Hand-over after the visit to the saloon-car customer

They need a mechanical latch for the rear left door, 180,000 a year. The car is a mid-priced family saloon: cost is argued over, strength isn't. The latch carries no motor, switch or wiring.

**What it meets**
- The striker is a loop of 9 mm round bar on the pillar. It enters level, from the inboard side, and may sit 1 mm high or low.
- Three M6 screws come through the door's shut face into threads in the latch. Two are in a level row, 48.9 mm apart and 24.7 mm below the striker's line. The third is 22.7 mm above that line and 20.8 mm inboard of the outer one.
- The outside handle pushes with a tongue, 20 mm at most. The inside handle pulls a rod that runs forward, square to the shut face, 25 mm at most. The lock rod runs the same way, moved by a knob or the car's air actuator. Rod clips have an eye for a 5 mm post.

**Room:** 110 mm across the car, 130 mm high, 80 mm deep from the shut face. Mass 600 g at most.

**Strength, to FMVSS 206:** 8.9 kN across the car and 11 kN along it; 4.45 kN either way on the first catch; shut at 30 g.

**Use**
- Either handle opens the door with 50 N at most at the latch, against 300 N from the seal.
- Locked, neither handle opens it, and 150 N on either does no damage. The lock stays where it is put and needs 20 N at most at its rod.
- A child lock, set by finger at the open door's edge, disables the inside handle only.
- 100,000 openings, -40 to 80 °C, with water running down inside the door and thieves poking wires in.

Our shop presses sheet, moulds plastics and rivets. It has no fine blanking.

The designer's answer:

**Holding 8.9 kN, yet letting go at 50 N**

The two hardest demands pull against each other. The latch has to hold 8.9 kN across the car, and a hand has to free it while the seal pushes with 300 N.

A spring bolt across the striker's path is the simplest catch. It would need about 10 mm of stroke to clear a 9 mm bar. With friction of 0.15 on its face and again in its guide, the seal alone costs 90 N. Spread over the handle's 20 mm that is still 45 N, before any spring. I choose a fork that turns round the bar and a pawl that holds the fork.

The bar pulls 19 mm from the fork's pin and the pawl pushes back 28.2 mm from it. At 8.9 kN the pawl therefore carries 8.9 × 19 / 28.2 = 6.0 kN. Under the seal it carries only 202 N, and friction there is about 30 N at a radius of 17.35 mm. The pawl's face is an arc about its own pin, so the load has no lever to turn it out.

A second face on the fork, 36° round, gives the first catch. The fork's mouth leans and flares there, which raises the bar's effective lever to about 31 mm. So 4.45 kN puts 4.45 × 31 / 28.2 = 4.9 kN on the pawl, less than the full latch does.

Fork and pawl are 4 mm 42CrMo4 at 44 HRC. An arc on a flat, 4 mm wide, sees about 1,760 MPa of contact pressure at 6.0 kN, which would dent mild plate. Without fine blanking the pressed edges are too rough to lock on, so both are blanked with 0.1 mm of stock, hardened, then ground in the bore and on the locking faces only.

**Two plates for the pins**

The cheap frame is one steel plate with the pins standing in it. But 6.0 kN acts 4.7 mm from that plate's middle, and the 28 N m would press an 8 mm pin against a 3.5 mm plate at about 1,700 MPa. The pins need a second support. If that were the plastic housing, it would take 1.2 kN on a 6 mm tail through a 1.8 mm wall: 112 MPa, held at up to 80 °C. So there are two steel plates, with the housing clamped between them.

The base plate is 3.5 mm S355. It takes 4.8 kN from a 6 mm tail at 230 MPa; 2 mm plate would see 400 MPa and yield. Collars extruded 2.7 mm out of it make 6.2 mm of M6 thread. The back plate is 2 mm S355, its underside 24 mm above the mounting face, with a ribbed hump that gives the striker's loop its room. The 8 mm pin journals bend at about 450 MPa, so they are 23MnB4, induction hardened, with soft tails for swaging.

**Two handles, one link**

Both handles end at one release lever on the back plate. The outside handle pushes a paddle, whose stud swings that lever. The lever's cupped end moves 8.4 mm (43.6 mm through 11°) and drives a flat link into the housing, where a shoulder pushes a stud on the pawl.

The inside and lock rods run forward, square to the shut face. Levers lying flat on the back plate cannot follow them, so a carrier stands upright on that plate. The inside lever turns on it and draws a coupling arm, whose hook pulls a transfer lever against the release lever.

For the lock I could block the levers or let them run idle. Blocked levers would carry the full 150 N through the whole chain whenever somebody tries a locked door. I let them idle, so that each handle's own lever takes the pull at its end stop: the lock lever's toe pushes the link's tail aside by 6.1 mm. The shoulder rises about 4.7 mm against 3.8 mm of engagement, and passes the pawl's stud. This disables both handles, because both work through the link. The child lock has to act earlier in the chain, on the inside handle alone, so its lever lifts the coupling arm's hook off the transfer lever. A hairpin spring past centre holds each of these two levers at both ends of its swing.

**Slam, rattle and water**

A rubber buffer catches the bar, and the steel slot ends its overtravel after about 5.5 mm. Rubber rings stop the fork both ways and the pawl at rest. Fork and pawl wear a 0.8 mm moulded skin of hard elastomer, with the locking faces bare. The housing's flared walls guide the bar into a throat close to 12 mm wide. A polypropylene shield hoods the lock lever and the rod end of the inside lever against water and wires; the levers on the back plate stay open.

**How the pieces are made**

At 180,000 a year nearly every piece earns its own tool. Flat and bent levers come from progressive dies, which ask for round corners and bend radii near the sheet's thickness. The release lever and back plate are formed and then pierced, so that the holes stay true. Levers that carry a hand's full force are case hardened, save the release lever, which is formed from DC01; the lock lever is plain S355. The housing is PA6-GF30 with 1.8 mm walls and draft along one pull. Pins and solid rivets are cold headed, the hollow rivet is cut from tube, and springs are coiled. The child-lock lever, a plate with a finger and a handle standing on it, is die cast in zinc. Only the two 4 mm rivets in the carrier's feet are catalogue parts.

**Order of assembly**

The skins are moulded on first, and the carrier is built up with its levers and springs. Pins go into the back plate, then the transfer lever, carrier, release lever and paddle are riveted to it. The work is turned over and takes the housing with its rubbers. Link and return spring slide in through a window, and a stud pins them to the cup. Springs, fork and pawl drop onto the pins, the base plate closes the stack, and the tails are swaged. After greasing and a function test the shield is hooked on and heat staked.

**Check against the brief**

Size is met: about 99 × 117 × 70 mm of 110 × 130 × 80, child-lock handle included. Mass is met at 540 g of 600. The M6 pattern (48.9, 24.7, 22.7 and 20.8 mm) and the 5 mm rod posts are met. A striker 1 mm off line is met, with nearly 1.5 mm free on either side. Cost isn't shown: it needs prices, also for the casting, heading, coiling and grinding that our shop doesn't do.

8.9 kN across the car is to be tested. With the striker 1 mm toward the pawl, the pawl's pin carries 8.9 × 20 / 28.2 = 6.3 kN; whether its soft 6 mm tails hold that has to be worked out. I expect one corner of the back plate to take a small set from about 8 kN. FMVSS 206 allows a set but no parting, so that sum must be carried on to 8.9 kN before release. The first catch and the 11 kN along the car are to be tested too; for the latter I estimate about 15 kN at the fork's prong, with the door behind the base plate. 30 g is to be tested: I estimate 33 g, and barely 30 g with weak springs. That leaves nothing in hand against a door flying open in a crash, so the pawl spring and return spring must be stronger before release, which costs handle effort.

Handle travel is met: about 16 mm of 20 outside, and 2 × 34 × sin 17° = 19.9 mm of 25 inside. The 50 N effort is missed when the latch runs dry. I estimate under 40 N greased but about 55 N dry, so the grease has to last. Both handles have travel to spare, so before release their arms must grow until the dry effort is under 50 N, with springs that also hold the longer arms at 30 g. The inside arm must then be cranked past the lock's hairpin, and the shield's rod notch must follow it. The model has none of these changes yet: it still has the weaker springs, the shorter arms and the shield's present notch. The 150 N pull is to be tested.

That the lock stays put is to be tested, and so is its 20 N, with 12 N estimated. At nominal sizes both locks disable what they should: the link passes the pawl's stud by about 1 mm, and the child lock lifts the hook clear by a similar amount. Plays and tolerances must still be set against both. Whether a finger can work the child lock is to be tried in the customer's door. Life, temperature, water and break-in are to be tested. The fork spring has little reserve at 100,000 cycles and must gain a turn, under shorter ribs in the housing.

Some weak spots stay open. The first catch holds the door 19 × tan 36° = 13.8 mm out, and about 14.9 mm with the striker 1 mm toward the pawl, where the mouth flares; the customer must say whether the door allows it. With every play against it, the lifted pawl clears the fork by only about 0.9 mm. The shield's neck beside the rod notch is thin and could crack under a knock, so it must be thickened. The hollow rivet's flare lies partly under the release lever, whose edge needs a notch for the anvil.

design.py (build123d, millimetres) builds the pieces and their assembly, and ends with product, the parts list, where each made piece names the folder of its shop programs. Its other words: bodies: what moves as one, the first standing still; joins: how the copies of a body hold; joints: a tree, each at 0 in the pose drawn; stops: copies that meet at the end of a range; followers: pushed along until they touch; springs: their two ends; order: each copy with the way it comes from, and how far; show: about six seconds of the product at work; stands: false if it is held, hung or bolted down; mounted: what a wall, door or bench holds; pushed: stays until it is moved on; part_of: the larger machine; in_place: wound, tied or threaded where it sits; yearly: how many are made in a year; spec: the ratings, loads, sizes and flows of such a product; turn: leaves its place by turning. Part 1 of 2:

FILE: design.py
"""Rear left car door latch: fork and pawl, outside and inside release, lock and child lock."""
from functools import cache
from math import acos, asin, atan2, copysign, cos, degrees, dist, hypot, radians, sin, sqrt, tan
from typing import NamedTuple

from build123d import *


def polar(r, angle, centre=(0, 0)):
    return centre[0] + r * cos(radians(angle)), centre[1] + r * sin(radians(angle))


class Torsion(NamedTuple):
    """A spring of wire d, wound upward about z. Its tangent legs may end in hooks along z, and the hooks in toes."""
    d: float
    radius: float
    start: float
    wound: float
    preload: float  # degrees that it is wound tighter in place than free
    legs: tuple
    hooks: tuple = (0, 0)
    toes: tuple = (0, 0)
    toe_turn: float = 0  # degrees that the toes are turned from pointing outward


# Stock and fits
sheet, base_t, fork_t, wall, skin = 2, 3.5, 4, 1.8, 0.8
bend_r, paddle_r, channel_r, draft = 1.6, 3, 1, 1
end_play, bore_play, run_play, rivet_play, stop_play = 0.2, 0.15, 0.3, 0.1, 0.05
wire, light_wire, coil_gap, hook_ratio = 1.2, 1, 0.1, 1.5

# Levels above the mounting face
link_z, land_z, deck_z, hump_z = 8.8, 22, 24, 31
cup_z, rim_z, paddle_z, crank, paddle_seat = 17.5, 31.5, 29.6, 1, 0.8
plate_top = deck_z + sheet
release_z = plate_top + end_play / 2
transfer_z = release_z + crank
paddle_collar = paddle_z - plate_top - paddle_seat - end_play / 2  # a long bearing keeps the paddle from cocking
fork_z, fork_room = base_t + run_play / 2 + skin, fork_t + 2 * skin + run_play

# Travels
fork_open, half_latch, overtravel, pawl_lift = 52, 36, 14, 22
paddle_swing, release_swing, transfer_swing, link_trail = 28, 11, 17, 9
inside_swing, lock_swing, child_swing = 34, 18, 32

# Levers on the back plate
release_at, paddle_at, transfer_at = (-29, 51), (-32, 77.5), (8, 76)
cup_at, corner_at, hollow_at = (-38, 8.3), (-44, 52), (-14.5, 23.5)
stud_reach, stud_angle, fall_angle = 15.2, 99.5, 50
paddle_stud_at = polar(stud_reach, stud_angle, paddle_at)
paddle_side, upright_y, flange_turn, flange_root, flange_span = 11, (-0.5, 15), 25, 7.1, (-2.5, 8)
pad_z, pad_angle, pad_width, pad_length = 42.3, 39, 12.7, 21
nose_at, nose_r, tail_at, tail_r = (-11.8, 68.4), 2, (30.8, 77.3), 3.7  # ends of the transfer lever

# Fork, pawl and their rubbers
fork_at, pawl_at, pawl_stud_at = (-5, 73), (26.5, 38.5), (12, 19.5)
fork_rim, fork_hub, tooth_angle, face_angle, jacket_rim = 36, 9, -67, 79.5, 32
pawl_reach, pawl_hub, pawl_stud_d, pawl_stud_h = 17.35, 7.5, 5, 2.4
heel_at, heel_r, heel_root = (2, 21.5), 2.5, (11.7, 18.3)
striker_y, slot_w, mouth_w, slot_end = 54, 12, 9.4, -15  # for a striker bar of 9 mm, 1.5 mm off line at most
slot_near, slot_far = striker_y - slot_w / 2, striker_y + slot_w / 2
mounting_at, mounting_d, collar_h = [(-3.2, 31.3), (-24, 78.7), (24.9, 78.7)], 6, 2.7  # for three M6 door screws
stops_at = [(30.3, 71.1), (-28.7, 68.5), (5.9, 28.7)]  # fork open, fork's overtravel, pawl at rest
stop_d, stop_h, peg_d, squeeze = 9, 5, 4.6, 0.4
buffer_x, buffer_z, buffer_wall, buffer_peg_at, buffer_peg_d = -23, 11.4, 3, (-19.5, striker_y), 3

# The upright carrier and its levers, as (y, z)
carrier_x, joggle_y = 25.5, 2.7
feet_y, foot_ends, foot_z = [(19.5, 31.5), (80, 95)], (38, 13), plate_top + sheet + bend_r  # one foot on each side of the hump
foot_rivets_at, foot_rivet_d = [(33.3, 25.5), (18.5, 90)], 4
lock_at, inside_at, child_at = (10.2, 30), (51, 51), (63.5, 44)
hub_r, rod_end_r, eye_d, stop_stud_d, stop_stud_h = 6, 4.2, 2.2, 4, 1.2
toe_reach, toe_d, lock_stud_reach, lock_stud_angle = 19.5, 3.6, 9, 55
rod_reach, arm_reach, inside_stud_reach, undercut, hook_gap = 34, 12, 14, 31, 0.4
inside_hub, lug_angle, lug_root, lug_span, lug_h = 7, 112, 8, (12, 17), 9  # the inside spring's leg bears on this lug of its lever
finger_reach, finger_d, handle_reach, handle_x = 10, 5, 32, 48  # the handle stands 10 mm beyond the latch's side
shield_peg_at, shield_peg_d = (46, 63.2), 4.5
inboard_x, lever_x = carrier_x - sheet - end_play / 2, carrier_x + sheet + end_play / 2  # the two rods run on either side
arm_x = lever_x + sheet + end_play / 2
inside_angle = 180 + inside_swing / 2
toe_at = polar(toe_reach, -90 + lock_swing / 2, lock_at)
arm_at = polar(arm_reach, inside_angle + 90, inside_at)
finger_at = polar(finger_reach, -child_swing / 2, child_at)
lock_rod_at, inside_rod_at = polar(20, 25, lock_at), polar(rod_reach, inside_angle, inside_at)

# Body and shield
front_y, rear_y, left_x, wing_x, right_x = -1, 86, -33, -38, 37
window_y, sill_z, pocket_z, skirt_x, bead_h = 19, 6.5, 17, -9.5, 0.6
under_z, fork_rib_z, pawl_rib_z = base_t + fork_room + 0.15, 16.9, 16.8
leg_rib_x, leg_rib_y, leg_play, pawl_play = (20.5, 30.5), 28, 0.5, 0.8  # round the pawl and its spring
shield_top, shield_rear, shield_left, shield_neck = 70, 58, 8.5, 16.3
shield_foot, shield_rim, shield_r, shield_draft = 33.1, 38, 2.4, 0.6
tab_x, tab_z, tab_h = 13.5, 26.5, 8
shield_peg = [(6.5, carrier_x - shield_neck - 1, 6), (shield_peg_d, sheet), (7, 1.2)]  # heat staked in the carrier

# Pins, studs and rivets as set: steps of (diameter, length), or (diameter, length, diameter at the far end)
pin_tail, pin_d, pivot_tail, pivot_d, stud_d, sink = 6, 8, 4.5, 6, 6.5, 1.2
journal = sheet + end_play
corner_rivet = [(4 + 2 * sink, sink, 4), (4, base_t - sink), (6, land_z - base_t), (4, sheet), (6, 1)]  # a spacer between the plates
hollow_rivet, hollow_bore = [(5 + 2 * sink, sink, 5), (5, land_z + sheet - sink), (7, 0.6)], 3.4
lever_rivet = [(8.5, 1.2), (pin_tail, sheet), (pin_d, journal), (14, 1.8)]
paddle_pivot = [(8.5, 1.2), (pin_tail, sheet), (pin_d, paddle_collar + journal), (13, 1.6)]
paddle_stud = [(stud_d, paddle_z - deck_z - end_play), (5, sheet), (11, 1.6)]
link_stud = [(9.5, 1.3), (7, cup_z - link_z + end_play / 2), (4, sheet), (5.6, 1)]
main_pin = [(pin_tail + 2 * sink, sink, pin_tail), (pin_tail, base_t - sink), (pin_d, fork_room),
            (10, deck_z - base_t - fork_room), (pin_tail, sheet), (8.5, 0.7)]
pivot_rivet = [(stud_d, 1), (pivot_tail, sheet), (pivot_d, journal), (8.2, 1.2)]
inside_pivot = [*pivot_rivet[:3], (8, 3.9), (11, 0.8)]  # its post carries the spring
arm_stud = [(5.9, 0.7, pivot_tail), (pivot_tail, sheet - 0.7), *pivot_rivet[2:]]
transfer_pivot = [*pivot_rivet[:2], (pivot_d, crank + journal), (8.6, 0.9)]
rod_pin = [(5.4, 0.7, 4), (4, sheet - 0.7), (5, 4.5), (7, 1.2)]  # for the eye of a rod's clip
base_sinks = [(fork_at, pin_tail), (pawl_at, pin_tail), (corner_at, corner_rivet[1][0]), (hollow_at, hollow_rivet[1][0])]

# Springs as fitted
return_spring = Torsion(wire, radius=5, start=55, wound=1628, preload=60, legs=(13.7, 2), hooks=(-3.5, 5),
                        toes=(0, 2), toe_turn=207)  # its toe reaches through the notch into the release lever's cup
fork_spring = Torsion(wire, radius=6.2, start=211.5, wound=1663.5, preload=95, legs=(10.5, 16.7), hooks=(-5, 0))
pawl_spring = Torsion(wire, radius=6.2, start=194.3, wound=-1626.8, preload=65, legs=(14, 13), hooks=(-5, 0))
inside_spring = Torsion(light_wire, radius=5, start=-6.8, wound=-846.8, preload=25, legs=(9.2, 20), hooks=(-6, 0))
main_spring_z, return_spring_z = fork_z + fork_t + skin + 0.75, link_z + sheet + wire / 2 + stop_play
inside_anchor = polar(10.5, 58, inside_at)

# Two hairpins hold the lock and child levers past centre; the toe of each hook lies behind its plate
hairpin_r, hairpin_leg, hairpin_span, hairpin_stand = 3.6, 8, 8.5, 2.9
hairpin_tips = hairpin_span + 0.4
hairpin_lean = degrees(atan2(hairpin_leg, hairpin_r) + asin(hairpin_tips / 2 / hypot(hairpin_r, hairpin_leg)))
hairpin = Torsion(wire, hairpin_r, start=270 + hairpin_lean, wound=3 * 360 - 2 * hairpin_lean, preload=32,
                  legs=(hairpin_leg, hairpin_leg), hooks=(-5.9, -7), toes=(3, 3))


def toggle(centre, reach, middle, rest):
    """A hairpin's anchor, on the line where its lever is at dead centre, and its eye in the lever at rest."""
    along, across = polar(reach, rest)
    return polar(along + sqrt(hairpin_span**2 - across**2), middle, centre), polar(reach, middle + rest, centre)


child_eye_reach, child_eye_angle = 11, 80
lock_anchor, lock_eye = toggle(lock_at, 22, 90, lock_swing / 2)
child_anchor, child_eye = toggle(child_at, child_eye_reach, child_eye_angle, -child_swing / 2)


# ---- Sketches and features
def off(point, centre):
    return point[0] - centre[0], point[1] - centre[1]


def outline(*corners, r=1):
    """A face through corners (x, y) rounded by r, or (x, y, radius), listed either way round."""
    if sum(a[0] * b[1] - a[1] * b[0] for a, b in zip(corners, corners[1:] + corners[:1])) < 0:
        corners = corners[::-1]
    with BuildSketch() as face:
        with BuildLine():
            FilletPolyline([c[:2] for c in corners], radius=[c[2] if len(c) > 2 else r for c in corners], close=True)
        make_face()
    return face.face() if face.face().normal_at().Z > 0 else -face.face()


def belt(*circles):
    """A face of tangents laid anticlockwise round circles (x, y, radius); a negative radius is a hollow."""
    lines = []
    for a, b in zip(circles, circles[1:] + circles[:1]):
        normal = degrees(atan2(b[1] - a[1], b[0] - a[0]) - acos((a[2] - b[2]) / dist(a[:2], b[:2])))
        lines.append((polar(a[2], normal, a), polar(b[2], normal, b)))
    with BuildSketch() as face:
        with BuildLine():
            for ends, following in zip(lines, lines[1:] + lines[:1]):
                TangentArc(ends[1], following[0], tangent=Line(*ends) % 1)
        make_face()
    return face.face()


def disc(at, d):
    return Face(Wire.make_circle(d / 2)).moved(Pos(*at))


def rect(x0, y0, x1, y1, r=0.6):
    return outline((x0, y0), (x1, y0), (x1, y1), (x0, y1), r=r)


def grown(face, amount):
    return Face(face.outer_wire().offset_2d(amount, Kind.INTERSECTION)) if amount else face


def holes(d, *places):
    with Locations(*places):
        Circle(d / 2, mode=Mode.SUBTRACT)


def stop_slot(centre, reach, start, swing, d):
    """A curved slot whose ends stop a peg of diameter d after swing degrees."""
    inset = degrees((run_play - stop_play) / reach)
    arc = Edge.make_circle(reach, Plane((*centre, 0)), start + inset, start + swing - inset)
    SlotArc(arc, d + 2 * run_play, mode=Mode.SUBTRACT)


def prism(face, z0, z1, taper=draft, mode=Mode.ADD):
    """A drafted extrusion that has the face's size at z0 and narrows toward z1."""
    face, way = face if face.normal_at().Z > 0 else -face, (0, 0, abs(z1 - z0))
    solid = Solid.extrude_taper(face, way, taper) if taper else Solid.extrude(face, way)
    add((solid if z1 > z0 else solid.mirror(Plane.XY)).moved(Pos(0, 0, z0)), mode=mode)


def cut(face, z0, z1, taper=draft):
    prism(face, z0, z1, taper, Mode.SUBTRACT)


def sideways(face, x0, x1):
    """A drafted extrusion along x of a face drawn in (y, z)."""
    with BuildPart(mode=Mode.PRIVATE) as lump:
        prism(face, x0, x1, shield_draft)
    return Plane.YZ * lump.part


def is_sharp(edge):
    one, other = [face.normal_at(edge @ 0.5) for face in faces() if edge in face.edges()]
    return one.get_angle(other) > 30


def k_factor(r):
    return 0.38 if r <= sheet else 0.43


def allowance(angle, r=bend_r):
    return radians(abs(angle)) * (r + k_factor(r) * sheet)


def sheet_metal(blank, bends, r=bend_r):
    """A blank, folded outermost bend first. A bend is (from, to, angle) along its middle, with the flange on its left."""
    with BuildPart() as part:
        extrude(blank, sheet, dir=(0, 0, 1))
    for a, b, angle in bends:
        along, width, zone = (Vector(b) - Vector(a)).normalized(), dist(a, b), allowance(angle, r)
        across = Vector(-along.Y, along.X)
        root = Plane(Vector(a) - across * zone / 2, along, (0, 0, 1))
        gap = Solid.make_box(width + 0.2, zone, sheet, root.shift_origin(root.origin - along * 0.1))
        beyond = root.from_local_coords((width / 2, zone + 0.05, sheet / 2))
        base, flange = sorted((part.part - gap).solids(), key=lambda solid: solid.is_inside(beyond))
        axis = Axis(root.origin + (0, 0, sheet + r), along) if angle > 0 else Axis(root.origin - (0, 0, r), -along)
        section = Face.make_rect(width, sheet, Plane(root.from_local_coords((width / 2, 0, sheet / 2)), along, across))
        with BuildPart() as part:
            add([base, flange.translate(-across * zone).rotate(axis, abs(angle))])
            revolve(section, axis, abs(angle))
    return part.part


def stud(steps, edge=0.4, bore=0):
    """A pin, peg or rivet standing on z = 0, rounded at each end that isn't countersunk."""
    z, points = 0, [(0, 0)]
    for step in steps:
        near, length, far = (*step, step[0])[:3]
        points += [(near / 2, z), (far / 2, z + length)]
        z += length
    with BuildPart() as part:
        with BuildSketch(Plane.XZ) as section:
            Polygon(*dict.fromkeys(points), (0, z), align=None)
            levels = section.vertices().group_by(Axis.Y)
            fillet([levels[end].sort_by(Axis.X)[-1] for end in (0, -1) if len(steps[end]) == 2], edge)
        revolve(axis=Axis.Z)
        if bore:
            Hole(bore / 2)
    return part.part


def leg_paths(spring):
    """The corners of the lower and the upper leg, from the coil outward."""
    side, rise, paths = copysign(90, spring.wound), (spring.d + coil_gap) * abs(spring.wound) / 360, []
    ends = [(spring.start, -side, 0), (spring.start + spring.wound, side, rise)]
    for (angle, turn, z), leg, hook, toe in zip(ends, spring.legs, spring.hooks, spring.toes):
        path = [Vector(*polar(spring.radius, angle), z)]
        for step in (Vector(polar(leg, angle + turn)), Vector(0, 0, hook), Vector(polar(toe, angle + spring.toe_turn))):
            path += [path[-1] + step] if step.length else []
        paths.append(path)
    return paths


def coil(spring):
    pitch, turns, count = spring.d + coil_gap, abs(spring.wound) / 360, round(abs(spring.wound) / 90)
    helix = Helix(pitch, pitch * turns, spring.radius, lefthand=spring.wound < 0).edge().rotate(Axis.Z, spring.start)
    quarters = Wire([helix.trim(i / count, (i + 1) / count) for i in range(count)])
    with BuildPart() as part:
        sweep(Plane(helix @ 0, z_dir=helix % 0) * disc((0, 0), spring.d), quarters, is_frenet=True)
        for end, path in zip(part.faces().filter_by(GeomType.PLANE).sort_by(Axis.Z), leg_paths(spring)):
            with BuildLine():
                FilletPolyline(path, radius=hook_ratio * spring.d) if len(path) > 2 else Line(path)
            sweep(end)
    return part.part


# ---- Frame
def base_blank():
    (x, y), ear_r, near, far = corner_at, 5.8, slot_near - 0.5, slot_far + 0.5  # the body's walls guide the striker, not the steel
    inner_x, inner_y, step_x = left_x + wall + run_play, front_y + wall + run_play, skirt_x + run_play
    front = [(inner_x, inner_y), (step_x, inner_y, 0.8), (step_x, front_y, 0.8), (right_x, front_y, 4)]
    slot = [(right_x, near - 2), (right_x - 6, near, 6), (slot_end, near, 6), (slot_end, far, 6), (right_x - 8, far, 6), (right_x, far + 2.5)]
    rear = [(right_x, rear_y, 4), (wing_x, rear_y, 4)]
    ear = [(wing_x, y + ear_r, 2), (x - ear_r, y + ear_r, ear_r - 0.1), (x - ear_r, y - ear_r, ear_r - 0.1), (left_x, y - ear_r, 3)]
    with BuildSketch() as blank:
        add(outline(*front, *slot, *rear, *ear, (left_x, window_y + 3, 2), (inner_x, window_y + run_play, 2), r=1.5))
    return blank.sketch


def make_base_plate():
    with BuildPart() as part:
        extrude(base_blank(), base_t)
        for at in mounting_at:  # extruded collars, tapped M6
            prism(disc(at, mounting_d + base_t), base_t, base_t + collar_h, taper=0)
        with Locations(*mounting_at):
            Hole(mounting_d / 2)
        for at, d in base_sinks:
            with Locations(Pos(*at) * Rot(X=180)):
                CounterSinkHole((d + rivet_play) / 2, d / 2 + sink, counter_sink_angle=90)
    return part.part


body_plan = outline((left_x, front_y, 0.6), (right_x, front_y, 3), (right_x, rear_y), (wing_x, rear_y), (wing_x, 46), (left_x, 40), r=4)
land_seat = outline((-60, 17.2), (-7.7, 17.2, 2), (-7.7, 34.5, 2), (-34, 34.5, 3), (-34, 76, 2), (-60, 76))
lever_pocket = outline((-45, front_y + wall), (-25, front_y + wall, 20), (-13, 5.5, 9), (-11.3, window_y, 1.5), (-45, window_y))
foot_pocket = Pos(*foot_rivets_at[0]) * rect(-4, -4, 10, 4, 3.9)  # under the carrier's front rivet
base_seat = outline((skirt_x, -30), (70, -30), (70, 110), (-80, 110), (-80, window_y),
                    (left_x + 3, window_y), (left_x + 3, 5), (skirt_x, 5), r=0)  # beside it the body's skirt reaches the door


def roof_slope(rise=0):
    return Plane((0, front_y, land_z + rise), z_dir=(0, land_z - deck_z, 18))


def channel(end, side):
    """The striker's way from x = end, wider by side on either hand; it flares at the mouth."""
    edge = [(end, 0), (right_x - 8, 0, 6), (right_x + 2, 2)]
    return outline(*[(x, striker_y + way * (slot_w / 2 + side + y), *r) for way in (1, -1) for x, y, *r in edge[::way]])


@cache
def body_form():
    """The body from outside and above, before it is hollowed."""
    top, inner_y = deck_z + 1, front_y + wall
    with BuildPart() as beads:  # one round the lever's pocket, one over the roof and down the front
        prism((grown(lever_pocket, 1) & rect(-29, front_y + 1, 0, 17)).faces()[0], land_z - 1, deck_z + bead_h, taper=0)
        prism(rect(-0.3, front_y - 0.2, 1, 34, 0.5), land_z - 1, deck_z + bead_h, taper=0)
        prism(disc((0.35, front_y + 0.5), 2), base_t, deck_z, taper=0.5)
        split(bisect_by=roof_slope(bead_h), keep=Keep.BOTTOM)
    with BuildPart() as part:
        prism(body_plan, 0, deck_z)
        prism(disc(corner_at, 13.4), 0, deck_z)
        prism(rect(left_x - 2.2, front_y, left_x + 3, front_y + 5, 0.7), 0, deck_z)  # lip beside the cup
        split(bisect_by=roof_slope(), keep=Keep.BOTTOM)
        fillet(part.edges().filter_by(Axis.X).filter_by(lambda e: e.center().Y < 0 and e.center().Z > pocket_z), 0.4)
        add(beads.part)
        cut(land_seat, top, land_z)
        cut(lever_pocket, top, pocket_z)
        cut(rect(-45, inner_y + 0.1, left_x + 2.8, window_y - 0.1), top, sill_z)  # window of the link
        cut(rect(-40, inner_y + 0.15, -22.8, 14.5, 5.5), top, sill_z)  # way of its stud and spring
        cut(rect(8, inner_y - 0.3, 15, 12), top, link_z - run_play)  # over the link's shelf
        cut(rect(inboard_x - 0.8, lock_at[0] - 7, inboard_x + sheet + 0.8, lock_at[0] + 7), top, land_z - 3)  # for the lock lever
        cut(channel(buffer_x, 0.1), top, buffer_z, 0.5)  # pocket of the buffer
        cut(channel(slot_end - 1, 0.15), top, base_t, 0.5)  # the striker's loop runs on up into the back plate's hump
        prism(disc(buffer_peg_at, buffer_peg_d + squeeze), buffer_z, buffer_z + 4, taper=0)
        for at in (fork_at, pawl_at):  # room for the main pins
            cut(disc(at, 10.7), top, fork_rib_z - 0.5)
        for d, *places in [(9.5, release_at, paddle_at), (7.5, transfer_at)]:
            for at in places:  # and for rivet heads
                cut(disc(at, d), top, land_z - 2.5)
        cut(foot_pocket, top, land_z - 1)
        for at, d in ((corner_at, corner_rivet[2][0]), (hollow_at, hollow_rivet[1][0])):
            cut(disc(at, d + 0.6), top, base_t - 1, 0.5)
        for at in stops_at[:2]:  # cores of the fork's two posts
            cut(disc(at, stop_d - 2 * wall), top, link_z + wall, 0.5)
    return part.part


def make_body():
    ceiling = deck_z - wall
    with BuildPart() as room:  # the hollow, less its ribs and posts
        prism(grown(body_plan, -wall), 0, ceiling)
        prism(disc(corner_at, 9), 0, ceiling)
        split(bisect_by=roof_slope(-wall), keep=Keep.BOTTOM)
        cut(grown(land_seat, wall), deck_z, land_z - wall)
        cut(grown(lever_pocket, wall), deck_z, pocket_z - wall)
        cut(channel(buffer_x - buffer_wall, wall + 0.2), deck_z, under_z, 0.5)  # walls of the striker's channel and the buffer's pocket
        cut(grown(foot_pocket, wall), deck_z, land_z - 1 - wall)
        cut(rect(4, front_y + 1, 4 + wall, 20), deck_z, link_z + sheet + run_play, 0.5)  # guides the link from above
        cut(rect(8.7, front_y + 1, 14.3, 10), link_z - run_play, link_z - run_play - wall)  # and from below
        for (x, y), z in ((fork_at, fork_rib_z), (pawl_at, pawl_rib_z)):  # crossed ribs that keep the coils down and level
            cut(rect(x - 9.5, y - wall / 2, x + 9.5, y + wall / 2), deck_z, z, 0.5)
            cut(rect(x - wall / 2, y - 9, x + wall / 2, y + 9), deck_z, z, 0.5)
        leg_rib = rect(leg_rib_x[0], leg_rib_y, leg_rib_x[1], leg_rib_y + wall)
        cut(leg_rib, deck_z, main_spring_z + wire / 2 + leg_play, 0.5)  # keeps the spring's hook on the pawl
        prism(disc(pawl_at, 2 * (pawl_hub + skin + pawl_play)), base_t - 1, under_z)  # the wall stands clear of the pawl's hub
        cut(rect(right_x - 5, stops_at[0][1] - 2, right_x + 15, stops_at[0][1] + 2), deck_z, under_z + 0.5, 0.5)  # ties a post to the wall
        cut(belt((*stops_at[2], wall / 2), (-9, slot_near - 1, wall / 2)), deck_z, pawl_rib_z, 0.5)  # braces the post that the pawl strikes
        cut(disc(hollow_at, 9.2), deck_z, 0, 0.5)
        for at, d in zip(stops_at, (stop_d, stop_d, peg_d + wall)):
            cut(disc(at, d), deck_z, under_z, 0.5)
            cut(disc(at, peg_d + squeeze), under_z, base_t + run_play, 0)
    with BuildPart() as part:
        add(body_form())
        add(room.part, mode=Mode.SUBTRACT)
        cut(base_seat, 0, base_t, 0)
        cut(rect(-40, -5, left_x, 5, 0), 0, 16, 0)  # under the lip
    return part.part

def back_plate_form(lift):
    """All that lies under the back plate's underside (lift 0) or its top (lift = sheet)."""
    step, slope, inset = 22, 65, lift - sheet
    land = outline((-70, 5), (3, 5), (3, 33), (-35.5, 33, 4), (-35.5, 74), (-70, 74), r=7)
    mouth = [(16, 37.5), (23.5, 45, 4), (55, 45), (55, 63), (21, 63, 4), (13, 69.5)]  # open to the striker's loop
    lobe = [(-11.3, 54, 8), (-15.3, 47), (-15.3, 35.6, 8), (-1.5, 35.6, 10), (3.5, 37.5, 6)]
    hump = outline(*lobe, *mouth, (7, 69.5), (1.5, 64.5, 4), (-10.5, 64.5, 8), r=7)
    with BuildPart() as part:
        prism(rect(-80, -5, 60, 105), 10, deck_z + lift, taper=0)
        cut(grown(land, -inset * tan(radians(step / 2))), deck_z + lift, land_z + lift, 90 - step)
        prism(grown(hump, inset * tan(radians(slope / 2))), deck_z + lift, hump_z + lift, 90 - slope)
        _, low, deck, crown = part.faces().filter_by(Axis.Z).sort_by(Axis.Z)
        fillet(deck.inner_wires().sort_by(Axis.X)[1].edges() + low.edges(), 2 * sheet - lift)
        _, low, deck, crown = part.faces().filter_by(Axis.Z).sort_by(Axis.Z)
        fillet(deck.inner_wires().sort_by(Axis.X)[0].edges() + crown.edges(), sheet + lift)
        prism(disc(paddle_at, 10 + lift / 2), deck_z + lift, deck_z + lift + paddle_seat, 30)  # seat of the paddle's collar
        for start, y in ((6, 45.5), (-3, 53), (6, 60.5)):  # ribs
            with BuildSketch(Plane((start, y, hump_z))):
                SlotCenterPoint(((9 - start) / 2, 0), (0, 0), 2 * (1 + lift))
                split(bisect_by=Plane.XZ)
            revolve(axis=Axis((0, y, hump_z), (1, 0, 0)))
    return part.part


back_plate_holes = [*base_sinks, (release_at, pin_tail), (paddle_at, pin_tail), (transfer_at, pivot_tail),
                    *[(at, foot_rivet_d) for at in foot_rivets_at]]


def back_plate_plan():
    x, y = corner_at
    front = [(-39.5, 21), (-24, 21, 3), (-21, 17.5, 3), (-8, 17.5), (-8, 27), (-10, 30), (-9, 34, 3.5), (12, 34, 3)]
    right = [(17, 30.5, 3), (24, 30.5, 3), (27, 19, 3), (foot_ends[0], 19, 3), (foot_ends[0], 66, 3),
             (28.8, 68, 3), (28.8, 95, 4), (13, 95, 4)]
    rear = [(11, 83, 5), (0, 80.5, 5), (-22, 80.5, 3), (-26, 95), (-36, 95), (-48, 86), (-45.5, 76, 3), (-45, 62, 10)]
    ear = [(x - 6.8, y + 1, 6), (x - 4.5, y - 6.5, 4), (-39.5, y - 6.5)]
    with BuildSketch() as plan:
        add(outline(*front, *right, *rear, *ear, r=1.5))
        stop_slot(paddle_at, stud_reach, stud_angle, paddle_swing, stud_d)
    return plan.sketch


def make_back_plate():
    with BuildPart() as part:
        add(back_plate_form(sheet))
        add(back_plate_form(0), mode=Mode.SUBTRACT)
        extrude(back_plate_plan(), 50, dir=(0, 0, 1), mode=Mode.INTERSECT)
        for at, d in back_plate_holes:
            with Locations(at):
                Hole((d + rivet_play) / 2)
    return part.part


# ---- Fork and pawl
def tooth(turn, back, stock=0):
    """A point on the fork's locking face (turn 0) or half-latch face, so far back from the rim."""
    return polar(stock, face_angle - turn - 90, polar(back, face_angle - turn, polar(fork_rim, tooth_angle - turn)))


def fork_plan(stock=0):
    side, seat = mouth_w / 2 + skin, slot_far + run_play + skin - fork_at[1]
    back = [(*tooth(0, -3, stock), 0), (*tooth(0, 16.4, stock), 10), (6.5, fork_hub, fork_hub), (-8, fork_hub, 3.5)]
    spring_seat = [(-8, 3.9, 1.2), (-13, 3.9, 1.5), (-14, -5, 6)]  # it swings clear of the door screw's collar
    inner_prong = [(*polar(fork_rim + 3, -129), 0), (-16, -42, 0), (*tooth(half_latch, -3, stock), 0)]
    mouth = [(-side, tooth(half_latch, 3.6, stock)[1], 2), (-side, seat, 5.4), (side, seat, 5.4), (side, -24, 6), (*polar(fork_rim + 1, -72.5), 0)]
    with BuildSketch() as plan:
        add(outline(*back, *spring_seat, *inner_prong, *mouth))
        Circle(fork_rim, mode=Mode.INTERSECT)
        fillet([v for v in plan.vertices() if abs(hypot(v.X, v.Y) - fork_rim) < 0.01], 0.8)
        holes(pin_d + bore_play - 2 * stock, (0, 0))
    return plan.face()


def make_fork():
    with BuildPart() as part:
        extrude(fork_plan(), fork_t, dir=(0, 0, 1))
    return part.part


def jacket(plan, reach):
    """A quiet skin of hard polyester elastomer, moulded round a plate; the steel stays bare at the bore and beyond reach."""
    with BuildPart() as part:
        with BuildSketch(Plane.XY.offset(-skin)):
            add(Face(plan.outer_wire().offset_2d(skin)))
            Circle(reach, mode=Mode.INTERSECT)
            holes(pin_d + 1, (0, 0))
        extrude(amount=fork_t + 2 * skin)
        extrude(plan, fork_t, dir=(0, 0, 1), mode=Mode.SUBTRACT)
    return part.part


def make_fork_jacket():
    return jacket(fork_plan(), jacket_rim)


def pawl_plan(stock=0):
    nose = [(0, pawl_hub), (-20, 4.8), (-20, -1.8), (-10, -2.5), (-4, -7), (0, 0)]
    with BuildSketch() as plan:
        add(outline(*nose, r=0))
        Circle(pawl_reach + stock, mode=Mode.INTERSECT)  # the locking face is an arc about the pin
        fillet(plan.vertices().sort_by(Axis.X)[:2], 0.8)
        add(belt((0, 0, pawl_hub), (*off(pawl_stud_at, pawl_at), 5.6)))
        fillet(plan.vertices().sort_by_distance((-9, -3))[0], 3)
        heel = off(heel_at, pawl_at)  # it stays under the link at any lift, so that their edges never meet
        add(belt((*off(heel_root, pawl_at), 3.8), (*heel, heel_r)))
        fillet(plan.vertices().sort_by_distance(heel)[2:4], 2)
        holes(pin_d + bore_play - 2 * stock, (0, 0))
    return plan.face()


def make_pawl():
    stud_at = off(pawl_stud_at, pawl_at)
    with BuildPart() as part:
        extrude(pawl_plan(), fork_t, dir=(0, 0, 1))
        cut(disc(stud_at, pawl_stud_d), 0, pawl_stud_h, 0)  # the stud is sheared half out of the plate
        prism(disc(stud_at, pawl_stud_d), fork_t, fork_t + pawl_stud_h, 0)
    return part.part


def make_pawl_jacket():
    return jacket(pawl_plan(), pawl_hub + 3)


def make_stop():
    with BuildPart() as part:
        prism(disc((0, 0), stop_d), 0, stop_h, taper=0)
        Hole(peg_d / 2)
    return part.part


def make_buffer():
    with BuildPart() as part:
        with BuildSketch():
            add(rect(buffer_x + 0.1, slot_near, buffer_x + 15, slot_far, 1))
            holes(14, (fork_at[0] + 3, striker_y))  # the latched striker squeezes this seat 0.3 mm
            holes(buffer_peg_d, buffer_peg_at)
        extrude(amount=deck_z - buffer_z)
    return part.part


# ---- Release from outside
paddle_fold, fold_z = allowance(90, paddle_r), paddle_z + sheet + paddle_r
fold_start, fold_middle = fold_z - paddle_fold, fold_z - paddle_fold / 2


def upright(y, z):
    """Where a corner of the paddle's upright, z above the mounting face, lies in the blank."""
    return paddle_side + paddle_fold + z - fold_z, y


def flange(along, z):
    """The same for the flange at the front of its hub."""
    return polar(along, flange_turn, polar(flange_root + paddle_fold + z - fold_z, flange_turn - 90))


pad_root = polar(2.5, pad_angle - 90, upright(upright_y[0], pad_z))
pad_top = polar(pad_width, pad_angle, pad_root)
paddle_bends = [(pad_top, pad_root, -45), (*[flange(along, fold_middle) for along in flange_span[::-1]], 90),
                (*[upright(y, fold_middle) for y in upright_y[::-1]], 90)]


def paddle_blank():
    stud_at, out, (left, right), (front, rear) = off(paddle_stud_at, paddle_at), pad_angle - 90, flange_span, upright_y
    post = [(*flange(left, fold_start - 2), 0), flange(left, fold_z + 0.6), flange(6.2, 39.5), flange(6.2, 43.5),
            flange(12, 43.5), (*flange(12, fold_z + 1.2), 2.5), flange(right, fold_z + 1.2)]
    corner = flange(right, fold_start - 3.3)  # it is left open
    pad = [upright(front, pad_z), (*polar(pad_length, out, pad_root), 4),
           (*polar(pad_length, out, pad_top), 1.5), (*polar(-4, out, pad_top), 4)]  # the outside handle bears near its end
    with BuildSketch() as blank:
        add(belt((0, 0, 8.5), (4, rear - 5, 6), (*stud_at, stud_d)))
        split(bisect_by=Plane(flange(0, fold_start - 0.2), z_dir=polar(1, flange_turn + 90)))
        add(outline(*post, (corner[0], front), *pad, (*upright(rear, fold_z + 4), 10), (0, rear, 0)))
        holes(paddle_stud[1][0] + rivet_play, stud_at)
    return blank.sketch


def collar(d, height):
    """A bearing for a pin of diameter d at the origin, extruded down out of the sheet."""
    prism(disc((0, 0), d + bore_play + sheet), 0, -height, taper=0)
    cut(disc((0, 0), d + bore_play), -height, sheet, taper=0)


def make_paddle_lever():
    with BuildPart() as part:
        add(sheet_metal(paddle_blank(), paddle_bends, paddle_r))
        collar(pin_d, paddle_collar)
    return part.part


release_fall = Plane((*release_at, 0), x_dir=polar(1, fall_angle), z_dir=polar(1, fall_angle - 90))  # the floor falls to the cup in it
release_rim = Plane(release_fall.from_local_coords((-17.5, rim_z, 0)), z_dir=Vector(0, 0, 1) - release_fall.x_dir * 0.32)
release_holes = [(release_at, pin_d + bore_play), (cup_at, link_stud[2][0] + rivet_play)]


def release_form(lift):
    """All that lies over the release lever's underside (lift 0) or inside its channel (lift = sheet)."""
    walls = belt((*cup_at, 6), (-29.5, 18.5, 14.3), (-13, 57, -4), (5, 67, 6), (5, 105, 6), (-43.2, 105, 6), (-39.5, 21.5, -6))
    floor = outline((-60, cup_z), (-34, cup_z), (-26.4, 24.6, 2.5), (-17.5, release_z, 10), (23, release_z),
                    (26, transfer_z, 2.5), (80, transfer_z), (80, 50), (-60, 50), r=4.5)
    with BuildPart() as part:
        extrude(release_fall * grown(floor, -lift), 80, both=True)
        prism(grown(walls, -lift), 0, 40, 0, Mode.INTERSECT)
        floor_edges = {e for f in part.faces() if f.normal_at().Z < -0.1 for e in f.edges()}
        wall_edges = [e for f in part.faces() if abs(f.normal_at().Z) < 0.01 for e in f.edges()]
        fillet([e for e in wall_edges if e in floor_edges], channel_r + sheet - lift)
    return part.part


def release_plan():
    x = paddle_stud_at[0] - stud_d / 2 - stop_play
    right = [(-50, -3), (-10, -3), (-10, 53), (-20.2, 53), (-19.5, 62, 8), (-14.8, 68.4, 6), (-8.3, 74.9, 1.5), (-9, 84, 12), (-15.5, 94, 8)]
    finger = [(-21.8, 95, 2), (-21.8, 87.5, 2), (x, 87.5, 1.2), (x, 94.5, 1), (x - 4.4, 94.5, 3.3), (x - 5, 83.1, 4)]
    left = [(-21, 83.1, 4), (-21, 73.5, 4), (-29, 69.5, 5), (-37.2, 57, 5), (-36.6, 51.5), (-50, 51.5)]
    with BuildSketch() as plan:
        add(outline(*right, *finger, *left))
        add(rect(cup_at[0] - wire, -5, cup_at[0] + wire, cup_at[1] - 3.7, 0.4), mode=Mode.SUBTRACT)  # notch for the spring's hook
    return plan.sketch


def make_release_lever():
    with BuildPart() as part:
        add(release_form(0))
        add(release_form(sheet), mode=Mode.SUBTRACT)
        extrude(release_plan(), rim_z, dir=(0, 0, 1), mode=Mode.INTERSECT)
        split(bisect_by=release_rim, keep=Keep.BOTTOM)
        for at, d in release_holes:
            with Locations(at):
                Hole(d / 2)
    return part.part


def make_link():
    (x, y), edge, tail_w, lean = cup_at, toe_at[0] - toe_d / 2, 2.8, 5
    face, tip = polar(pawl_stud_d / 2 + 0.7, 180 + lean, pawl_stud_at), inboard_x + sheet + 1  # 0.7 mm of idle travel
    tail = [(4, edge - 4, 20), (tip, edge - tail_w), (tip, edge)]  # bears on the lock lever's toe
    root, top = face[0] + (face[1] - edge) * tan(radians(lean)), polar(1.6, 90 + lean, face)
    shoulder = [(root, edge, 0.8), (*top, 0.6), (top[0] - 5, top[1], 3), (-3, edge + 5, 10)]  # pushes the pawl's stud
    with BuildPart() as part:
        with BuildSketch():
            add(outline((x, y - 3.5, 0), *tail, *shoulder, (x, y + 3.5, 0)))
            add(disc(cup_at, 11.4))
            holes(link_stud[1][0] + bore_play, cup_at)
        extrude(amount=sheet)
    return part.part


# ---- Release from inside, lock and child lock
def transfer_blank():
    x, y = fork_at
    front = [(-13.5, 67.3, 0), (-9, 64.4), (-0.5, 64.4, 4), (6.8, 70, 4), (14, 71.4, 10), (tail_at[0], tail_at[1] - tail_r, 0)]
    rear = [(tail_at[0], feet_y[1][0] - stop_play, 0), (13.5, feet_y[1][0] - stop_play, 3),
            (8.5, 82.8, 6), (2.5, 80, 3)]  # rests on the carrier's foot
    horn = [(-3, 82.5, 0.8), (-3, y, 0), (x, y - 3, 0), (nose_at[0], nose_at[1] + nose_r, 0)]  # it lies flat
    with BuildSketch() as blank:
        add(outline(*front, *rear, *horn, r=2))
        add([disc(nose_at, 2 * nose_r), disc(tail_at, 2 * tail_r)])  # pushes the release lever; drawn by the coupling arm's hook
        holes(7.8, fork_at)  # way of the anvil to the fork's pin
    return blank.sketch.moved(Pos(*off((0, 0), transfer_at)))


def make_transfer_lever():
    with BuildPart() as part:
        extrude(transfer_blank(), sheet, dir=(0, 0, 1))
        collar(pivot_d, crank)
    return part.part


first_joggle = joggle_y - allowance(90) / 2
second_joggle = first_joggle - allowance(90) - (carrier_x - tab_x - 2 * bend_r - sheet)
carrier_bends = [*[((y, tab_z), (y, tab_z + tab_h), angle) for y, angle in ((second_joggle, 90), (first_joggle, -90))],
                 *[(*[(y, foot_z - allowance(90) / 2) for y in foot[::-1]], angle) for foot, angle in zip(feet_y, (90, -90))]]


def on_foot(x, y):
    """Where a point of either of the carrier's feet lies in the blank."""
    return y, foot_z - allowance(90) - (abs(x - carrier_x - sheet / 2) - sheet / 2 - bend_r)


def carrier_blank():
    tip, root, relief, keeper = second_joggle - allowance(90) / 2 - 5, joggle_y + 1.2, foot_z + 1.4, transfer_z + sheet + run_play
    tab = [(root, tab_z + tab_h), (tip, tab_z + tab_h), (tip, tab_z), (root, tab_z)]
    front, rear = [[(span[0] - 3, relief), (span[0], relief), *[(*on_foot(end, y), 3) for y in span]] for span, end in zip(feet_y, foot_ends)]
    lower = [(joggle_y + 2.5, 24.8), (feet_y[0][0] - 3, 24.8, 2)]
    arch = [(feet_y[0][1], 37, 3), (43, 37, 4), (47, 33.8, 3), (61.5, 33.8, 3), (66, keeper, 2),
            (feet_y[1][0] - 3, keeper)]  # over the pawl's pin and the hump, then close over the transfer lever's tail
    upper = [(feet_y[1][1], relief + 1.2), (86, relief + 1.2, 2), (85, 44, 6), (70, 65.5, 3), (63.5, 65.5, 2), (61, 62.6, 3), (52.3, 62.6, 1.5),
             (50.5, 67.7, 2), (40, 67.7, 3), (30, 59, 5), (20, 59, 5), (14, 63.5, 3), (6.5, 63.5, 3)]
    notch = [(6.5, 55, 2), (16.5, 55, 3), (16.5, 46.5, 3), (4.5, 46.5, 2)]  # for the toe of the lock's hairpin
    with BuildSketch() as blank:
        add(outline(*tab, *lower, *front, *arch, *rear, *upper, *notch))
        holes(pivot_tail + rivet_play, lock_at, inside_at, child_at)
        holes(foot_rivet_d + rivet_play, *[on_foot(*at) for at in foot_rivets_at])
        holes(eye_d, lock_anchor, child_anchor, inside_anchor)
        holes(shield_peg_d + run_play, shield_peg_at)
        stop_slot(inside_at, inside_stud_reach, inside_angle - inside_swing, inside_swing, stop_stud_d)
        stop_slot(child_at, finger_reach, -child_swing / 2, child_swing, finger_d)
        stop_slot(lock_at, lock_stud_reach, lock_stud_angle - lock_swing, lock_swing, stop_stud_d)
        stop_slot(child_at, child_eye_reach - 1.3, child_eye_angle - child_swing / 2 - 3, child_swing + 7, finger_d)  # for the other's toe
    return blank.sketch


def make_carrier():
    return sheet_metal(carrier_blank(), carrier_bends)


def sunk_hole(at, steps):
    """For a pin whose tail is set flush with the face at z = 0."""
    (sink_d, _, d), *_ = steps
    with Locations(Pos(*at) * Rot(X=180)):
        CounterSinkHole((d + rivet_play) / 2, sink_d / 2, counter_sink_angle=90)


def stop_stud(at):
    """It is sheared half out of the face at z = 0, and runs in a slot of the carrier."""
    cut(disc(at, stop_stud_d), sheet, sheet - stop_stud_h, 0)
    prism(disc(at, stop_stud_d), 0, -stop_stud_h, 0)


def flipped(point, centre=(0, 0)):
    """A point (y, z) as it lies from centre, seen from the carrier's inner side."""
    return point[0] - centre[0], centre[1] - point[1]


lock_rod, lock_stud = flipped(lock_rod_at, lock_at), polar(lock_stud_reach, -lock_stud_angle)
inside_rod, inside_crank, inside_stud = off(inside_rod_at, inside_at), off(arm_at, inside_at), polar(inside_stud_reach, inside_angle)


def make_lock_lever():
    toe, eye, lean = flipped(toe_at, lock_at), flipped(lock_eye, lock_at), 90 - lock_swing / 2
    neck = [polar(4.6, lean + side, polar(toe_reach - 4, lean)) for side in (90, -90)]
    with BuildPart() as part:
        with BuildSketch():
            add(belt((*toe, toe_d / 2), (*neck[0], -3), (0, 0, hub_r), (*eye, 3.3), (9.5, -15.5, -4),
                     (*lock_rod, rod_end_r), (9, 6.5, -4), (*neck[1], -3)))
            holes(pivot_d + bore_play, (0, 0))
            holes(eye_d, eye)
        extrude(amount=sheet)
        sunk_hole(lock_rod, rod_pin)
        stop_stud(lock_stud)
    return part.part


def lug(out, along):
    """A point of the inside lever's blank, measured from its pivot across and along its upper edge."""
    return polar(along, lug_angle + 90, polar(out, lug_angle))


inside_bends = [(*[lug(lug_root + paddle_fold / 2, along) for along in lug_span[::-1]], 90)]


def inside_blank():
    tip = lug_root + paddle_fold + lug_h - sheet - paddle_r
    with BuildSketch() as blank:
        add(belt((0, 0, inside_hub), (*inside_rod, rod_end_r), (*polar(13.5, inside_angle + 45), -3.5), (*inside_crank, 5.5)))
        add(Rot(Z=lug_angle) * rect(0, lug_span[0], tip, lug_span[1], 1))
        fillet(blank.vertices().sort_by_distance(lug(inside_hub, sum(lug_span) / 2))[:2], 0.8)
        holes(pivot_d + bore_play, (0, 0))
    return blank.sketch


def make_inside_lever():
    with BuildPart() as part:
        add(sheet_metal(inside_blank(), inside_bends, paddle_r))
        sunk_hole(inside_rod, rod_pin)
        sunk_hole(inside_crank, arm_stud)
        stop_stud(inside_stud)
    return part.part


def make_coupling_arm():
    (y, z), (reach, drop) = off(finger_at, arm_at), off((tail_at[1] + tail_r + hook_gap, transfer_z), arm_at)
    root, tip = [(reach + rise * tan(radians(undercut)), drop + rise) for rise in (4, -2.6)]  # the pull draws the hook in
    hook = [(16, root[1], 4), root, (*tip, 0.6), (31.5, tip[1], 2), (34.5, -7, 6), (34.5, 8, 6), (14, 8, 6), (8, 5, 6)]
    with BuildPart() as part:
        with BuildSketch():
            add(outline((-5, 5, 4.9), (-5, -5, 4.9), (12, -5, 4), *hook))
            holes(pivot_d + bore_play, (0, 0))
            with Locations((y + 3.8, z)):  # it slides on the child lever's finger, which lifts it and holds it down
                SlotCenterToCenter(9.6, finger_d + run_play, mode=Mode.SUBTRACT)
        extrude(amount=sheet)
    return part.part


def make_child_lever():
    finger, eye, turn = flipped(finger_at, child_at), flipped(child_eye, child_at), child_swing / 2
    with BuildPart() as part:
        with BuildSketch():
            add(belt((0, 0, hub_r), (*eye, 3.2), (*polar(14, turn - 48), -4), (*polar(handle_reach, turn), 4)))
            holes(pivot_d + bore_play, (0, 0))
            holes(eye_d, eye)
        extrude(amount=sheet)
        prism(disc(finger, finger_d), 0, carrier_x - arm_x - sheet - 1, 0.5)
        prism(Rot(Z=turn) * rect(handle_reach - 3.4, -1.7, handle_reach + 3.4, 1.7, 1.2), 0, carrier_x - handle_x)
    return part.part


# ---- Shield
def shield_form(inset):
    """The shield from outside (inset 0) or the room in it (inset = wall); its lumps widen toward the open side."""
    low, far = -10, shield_rim + 5
    hood = outline((-16.3, low), (40, low), (40, shield_top), (4.5, shield_top), (-10, 51.7), (-10, 19.5, 16), (-16.3, 6), r=0)
    skirt = outline((-24, low), (30, low), (30, 27), (-2.8, 27), (-24, -3), r=0)
    lumps = [  # side view, left face, and upright facets in plan
        (hood, shield_left, [((shield_left, -2), (19.7, -10)), ((shield_neck, 35), (shield_left, 30))]),
        (rect(20, low, shield_rear, shield_top, 0), shield_neck, []),
        (rect(20, low, shield_rear, 46.5, 0), shield_left - 0.5, []),
        (skirt, 1.5, [((1.5, -3), (13, -15)), ((13, -15), (33.5, -17.7))]),
    ]
    with BuildPart() as part:
        for side, left, facets in lumps:
            with BuildPart():
                add(sideways(grown(side, -inset), far, left + inset))
                for a, b in facets:
                    split(bisect_by=Plane((*a, 0), z_dir=(a[1] - b[1], b[0] - a[0], 0)).offset(inset))
                fillet([e for e in edges() if e.center().X < far - 1 and e.center().Z > low + 3 and is_sharp(e)], shield_r - inset)
    return part.part


def beyond_rim():
    rim = [(shield_foot, -30), (shield_foot, 0), (34.5, 16), (35, 50), (shield_rim, shield_top), (shield_rim, 100)]
    return Solid.extrude(Plane.XZ.offset(50) * outline(*rim, (70, 100), (70, -30), r=0), (0, 140, 0))


@cache
def shield_envelope():
    with BuildPart() as part:
        add(shield_form(0))
        split(bisect_by=Plane((shield_foot, 0, 0)).rotated((0, shield_draft, 0)))
        add(beyond_rim(), mode=Mode.SUBTRACT)
    return part.part


def shield_window(depth=12):
    """It hooks over the carrier's tab."""
    window = rect(tab_x - 1.3, tab_z - run_play, tab_x + sheet + run_play, tab_z + tab_h + run_play, 0.2)
    return Solid.extrude(Plane.XZ * window, (0, -depth, 0))

def shield_openings():
    notch = outline((45, 7.5), (26, 12, 15), (18.5, 24, 8), (19, 39, 4), (28.5, 39.3, 1), (28.9, 60), (45, 60), r=0)
    return [
        sideways(rect(front_y - 0.7, -10, 70, deck_z + 1.1, 0), shield_rim + 1, 0),  # over the body
        sideways(rect(25.7, 0, 65, hump_z + 4.3, 0), shield_rim + 1, 0),  # over the hump
        sideways(rect(45, 10, 62, 63.2, 0), shield_rim + 1, shield_neck + wall + 0.6),  # round the carrier
        Solid.extrude(Pos(Z=60) * notch, (0, 0, 15)),  # for the rods
    ]


def make_shield(peg=shield_peg):
    with BuildPart() as part:
        add(shield_envelope())
        add([shield_form(wall), shield_window(), *shield_openings()], mode=Mode.SUBTRACT)
        add(Plane.YZ.offset(shield_neck + 1) * Pos(*shield_peg_at) * stud(peg))
    return part.part


# ---- Springs and rivets
def make_fork_spring():
    return coil(fork_spring)


def make_pawl_spring():
    return coil(pawl_spring)


def make_return_spring():
    return coil(return_spring)


def make_inside_spring():
    return coil(inside_spring)


def make_hairpin_spring():
    return coil(hairpin)


def make_main_pin():
    return stud(main_pin)


def make_corner_rivet():
    return stud(corner_rivet)


def make_hollow_rivet():
    return stud(hollow_rivet, bore=hollow_bore)


def make_lever_rivet():
    return stud(lever_rivet, 0.8)


def make_paddle_pivot():
    return stud(paddle_pivot, 0.6)


def make_paddle_stud():
    return stud(paddle_stud, 0.6)


def make_link_stud():
    return stud(link_stud)


def make_pivot_rivet():
    return stud(pivot_rivet)


def make_inside_pivot():
    return stud(inside_pivot)


def make_arm_stud():
    return stud(arm_stud)


def make_transfer_pivot():
    return stud(transfer_pivot)


def make_rod_pin():
    return stud(rod_pin)


def make_foot_rivet():
    grip, head_d, head_h = 2 * sheet, 7, 2.4  # solid rivet 4 mm with round heads
    with BuildPart() as part:
        with BuildSketch(Plane.XZ):
            with BuildLine():
                Polyline((head_d / 2, 0), (foot_rivet_d / 2, 0), (foot_rivet_d / 2, -grip), (head_d / 2, -grip))
                TangentArc((0, head_h), (head_d / 2, 0), tangent=(1, 0))
                TangentArc((0, -grip - head_h), (head_d / 2, -grip), tangent=(1, 0))
                Line((0, head_h), (0, -grip - head_h))
            make_face()
        revolve(axis=Axis.Z)
    return part.part


# ---- Assembly
def on_carrier(at=(0, 0), x=lever_x):
    return Plane.YZ.offset(x).location * Pos(*at)


def inboard(at=(0, 0), x=inboard_x + sheet):
    return Plane((x, *at), x_dir=(0, 1, 0), z_dir=(-1, 0, 0)).location


def hairpin_place(anchor, eye):
    y, z = flipped(anchor, eye)
    coil_at = hairpin_span / 2, sqrt(hairpin_r**2 + hairpin_leg**2 - hairpin_tips**2 / 4), hairpin_stand
    return inboard(eye, carrier_x) * Rot(Z=degrees(atan2(z, y))) * Pos(coil_at)


inside_spring_place = on_carrier(inside_at, lever_x + sheet + light_wire / 2 + end_play)
hairpin_places = {"lock": hairpin_place(lock_anchor, lock_eye), "child": hairpin_place(child_anchor, child_eye)}

if __name__ == "__main__":
    pin, pivot, foot_rivet = make_main_pin(), make_pivot_rivet(), make_foot_rivet()
    stop, hairpin_spring, rod_post = make_stop(), make_hairpin_spring(), make_rod_pin()
    assembly = Compound(children=[
        Location() * make_base_plate(),  # Base plate-1
        Location() * make_body(),  # Body-1
        Location() * make_back_plate(),  # Back plate-1
        Location() * make_shield(),  # Shield-1
        *[Pos(*at) * pin for at in (fork_at, pawl_at)],  # Main pin
        Pos(*corner_at) * make_corner_rivet(),  # Corner rivet-1
        Pos(*hollow_at) * make_hollow_rivet(),  # Hollow rivet-1
        Pos(*fork_at, fork_z) * make_fork(),  # Fork-1
        Pos(*fork_at, fork_z) * make_fork_jacket(),  # Fork jacket-1
        Pos(*fork_at, main_spring_z) * make_fork_spring(),  # Fork spring-1
        Pos(*pawl_at, fork_z) * make_pawl(),  # Pawl-1
        Pos(*pawl_at, fork_z) * make_pawl_jacket(),  # Pawl jacket-1
        Pos(*pawl_at, main_spring_z) * make_pawl_spring(),  # Pawl spring-1
        *[Pos(*at, under_z - stop_h) * stop for at in stops_at],  # Stop
        Pos(0, 0, buffer_z) * make_buffer(),  # Buffer-1
        Location() * make_release_lever(),  # Release lever-1
        Pos(*release_at, deck_z - lever_rivet[0][1]) * make_lever_rivet(),  # Lever rivet-1
        Pos(0, 0, link_z) * make_link(),  # Link-1
        Pos(*cup_at, cup_z - link_stud[0][1] - link_stud[1][1]) * make_link_stud(),  # Link stud-1
        Pos(*cup_at, return_spring_z) * make_return_spring(),  # Return spring-1
        Pos(*paddle_at, paddle_z) * make_paddle_lever(),  # Paddle lever-1
        Pos(*paddle_at, deck_z + paddle_seat - paddle_pivot[0][1]) * make_paddle_pivot(),  # Paddle pivot-1
        Pos(*paddle_stud_at, paddle_z - paddle_stud[0][1]) * make_paddle_stud(),  # Paddle stud-1
        Pos(*transfer_at, transfer_z) * make_transfer_lever(),  # Transfer lever-1
        Pos(*transfer_at, deck_z - transfer_pivot[0][1]) * make_transfer_pivot(),  # Transfer pivot-1
        on_carrier(x=carrier_x) * make_carrier(),  # Carrier-1
        *[Pos(*at, plate_top + sheet) * foot_rivet for at in foot_rivets_at],  # Foot rivet
        *[inboard(at, carrier_x + sheet + pivot_rivet[0][1]) * pivot for at in (lock_at, child_at)],  # Pivot rivet
        inboard(lock_at) * make_lock_lever(),  # Lock lever-1
        inboard(child_at) * make_child_lever(),  # Child lever-1
        on_carrier(inside_at) * make_inside_lever(),  # Inside lever-1
        on_carrier(inside_at, carrier_x - inside_pivot[0][1]) * make_inside_pivot(),  # Inside pivot-1
        inside_spring_place * make_inside_spring(),  # Inside spring-1
        *[place * rod_post for place in (inboard(lock_rod_at), on_carrier(inside_rod_at))],  # Rod pin
        on_carrier(arm_at, arm_x) * make_coupling_arm(),  # Coupling arm-1
        on_carrier(arm_at) * make_arm_stud(),  # Arm stud-1
        *[place * hairpin_spring for place in hairpin_places.values()],  # Hairpin spring
    ])


def hinge(name, at, axis, low, high, on="frame", **more):
    return {"name": name, "type": "hinge", "on": on, "moves": name, "at": at, "axis": axis, "range": [low, high], **more}


def stops(joint, ends, *between):
    return [{"joint": joint, "at": at, "between": between} for at in ends]


def spring(copy, sizes, place, *bodies):
    tips = [(place * Pos(path[:3][-1])).position for path in leg_paths(sizes)]
    return {"copy": copy, "from": [bodies[0], tips[0]], "to": [bodies[1], tips[1]]}


def put(way, *copies):
    return {"put": copies, "from": way, "travel": 50}


def made(material, finish, *names, **more):
    return {name: {"folder": name.lower().replace(" ", "_"), "material": material, "finish": finish, **more} for name in names}


def move(seconds, **joints):
    return {"move": joints, "seconds": seconds}


up, down, outward, inward = (0, 0, 1), (0, 0, -1), (1, 0, 0), (-1, 0, 0)
yellow, olive, grey, dull = "#b08d4a zinc", "#857650 zinc", "#77797a zinc", "#766c60 zinc"
product = {
    "name": "Rear left car door latch",
    "yearly": 180000,
    "pieces": {
        **made("structural steel S355", "zinc steel", "Base plate", "Lock lever"),  # as cold-forming strip, S355MC
        **made("structural steel S355", yellow, "Back plate"),
        **made("steel DC01", yellow, "Release lever"),
        **made("steel DC01", "zinc steel", "Carrier"),
        **made("case-hardening steel 16MnCr5", yellow, "Transfer lever", "Link"),
        **made("case-hardening steel 16MnCr5", olive, "Paddle lever"),
        **made("case-hardening steel 16MnCr5", "zinc steel", "Inside lever", "Coupling arm"),
        **made("alloy steel 42CrMo4", grey, "Fork", "Pawl"),
        **made("TPE", "black plastic", "Fork jacket", "Pawl jacket"),
        **made("PA6-GF30", "black plastic", "Body"),
        **made("PP", "#e8e6df plastic", "Shield", set=True),
        **made("zinc", grey, "Child lever"),
        **made("rubber EPDM", "black rubber", "Stop", "Buffer"),
        **made("spring steel", dull, "Fork spring", "Pawl spring", "Return spring", "Inside spring", "Hairpin spring"),
        **made("bolt steel 23MnB4", "zinc steel", "Main pin", set=True),
        **made("mild steel S235", grey, "Hollow rivet", set=True),
        **made("cold-heading steel C10C", yellow, "Lever rivet", "Link stud", "Transfer pivot", set=True),
        **made("cold-heading steel C10C", grey, "Corner rivet", "Paddle pivot", "Paddle stud", set=True),
        **made("cold-heading steel C10C", grey, "Pivot rivet", "Inside pivot", "Arm stud", "Rod pin", set=True),
        "Foot rivet": {"bought": "RIVET 4x4"},
    },
    "bodies": {
        "frame": ["Base plate-1"], "fork": ["Fork-1", "Fork jacket-1"], "pawl": ["Pawl-1", "Pawl jacket-1"], "link": ["Link-1"],
        "paddle": ["Paddle lever-1", "Paddle stud-1"], "release": ["Release lever-1", "Link stud-1"],
        "inside": ["Inside lever-1", "Arm stud-1", "Rod pin-2"], "arm": ["Coupling arm-1"], "transfer": ["Transfer lever-1"],
        "lock": ["Lock lever-1", "Rod pin-1"], "child": ["Child lever-1"],
    },
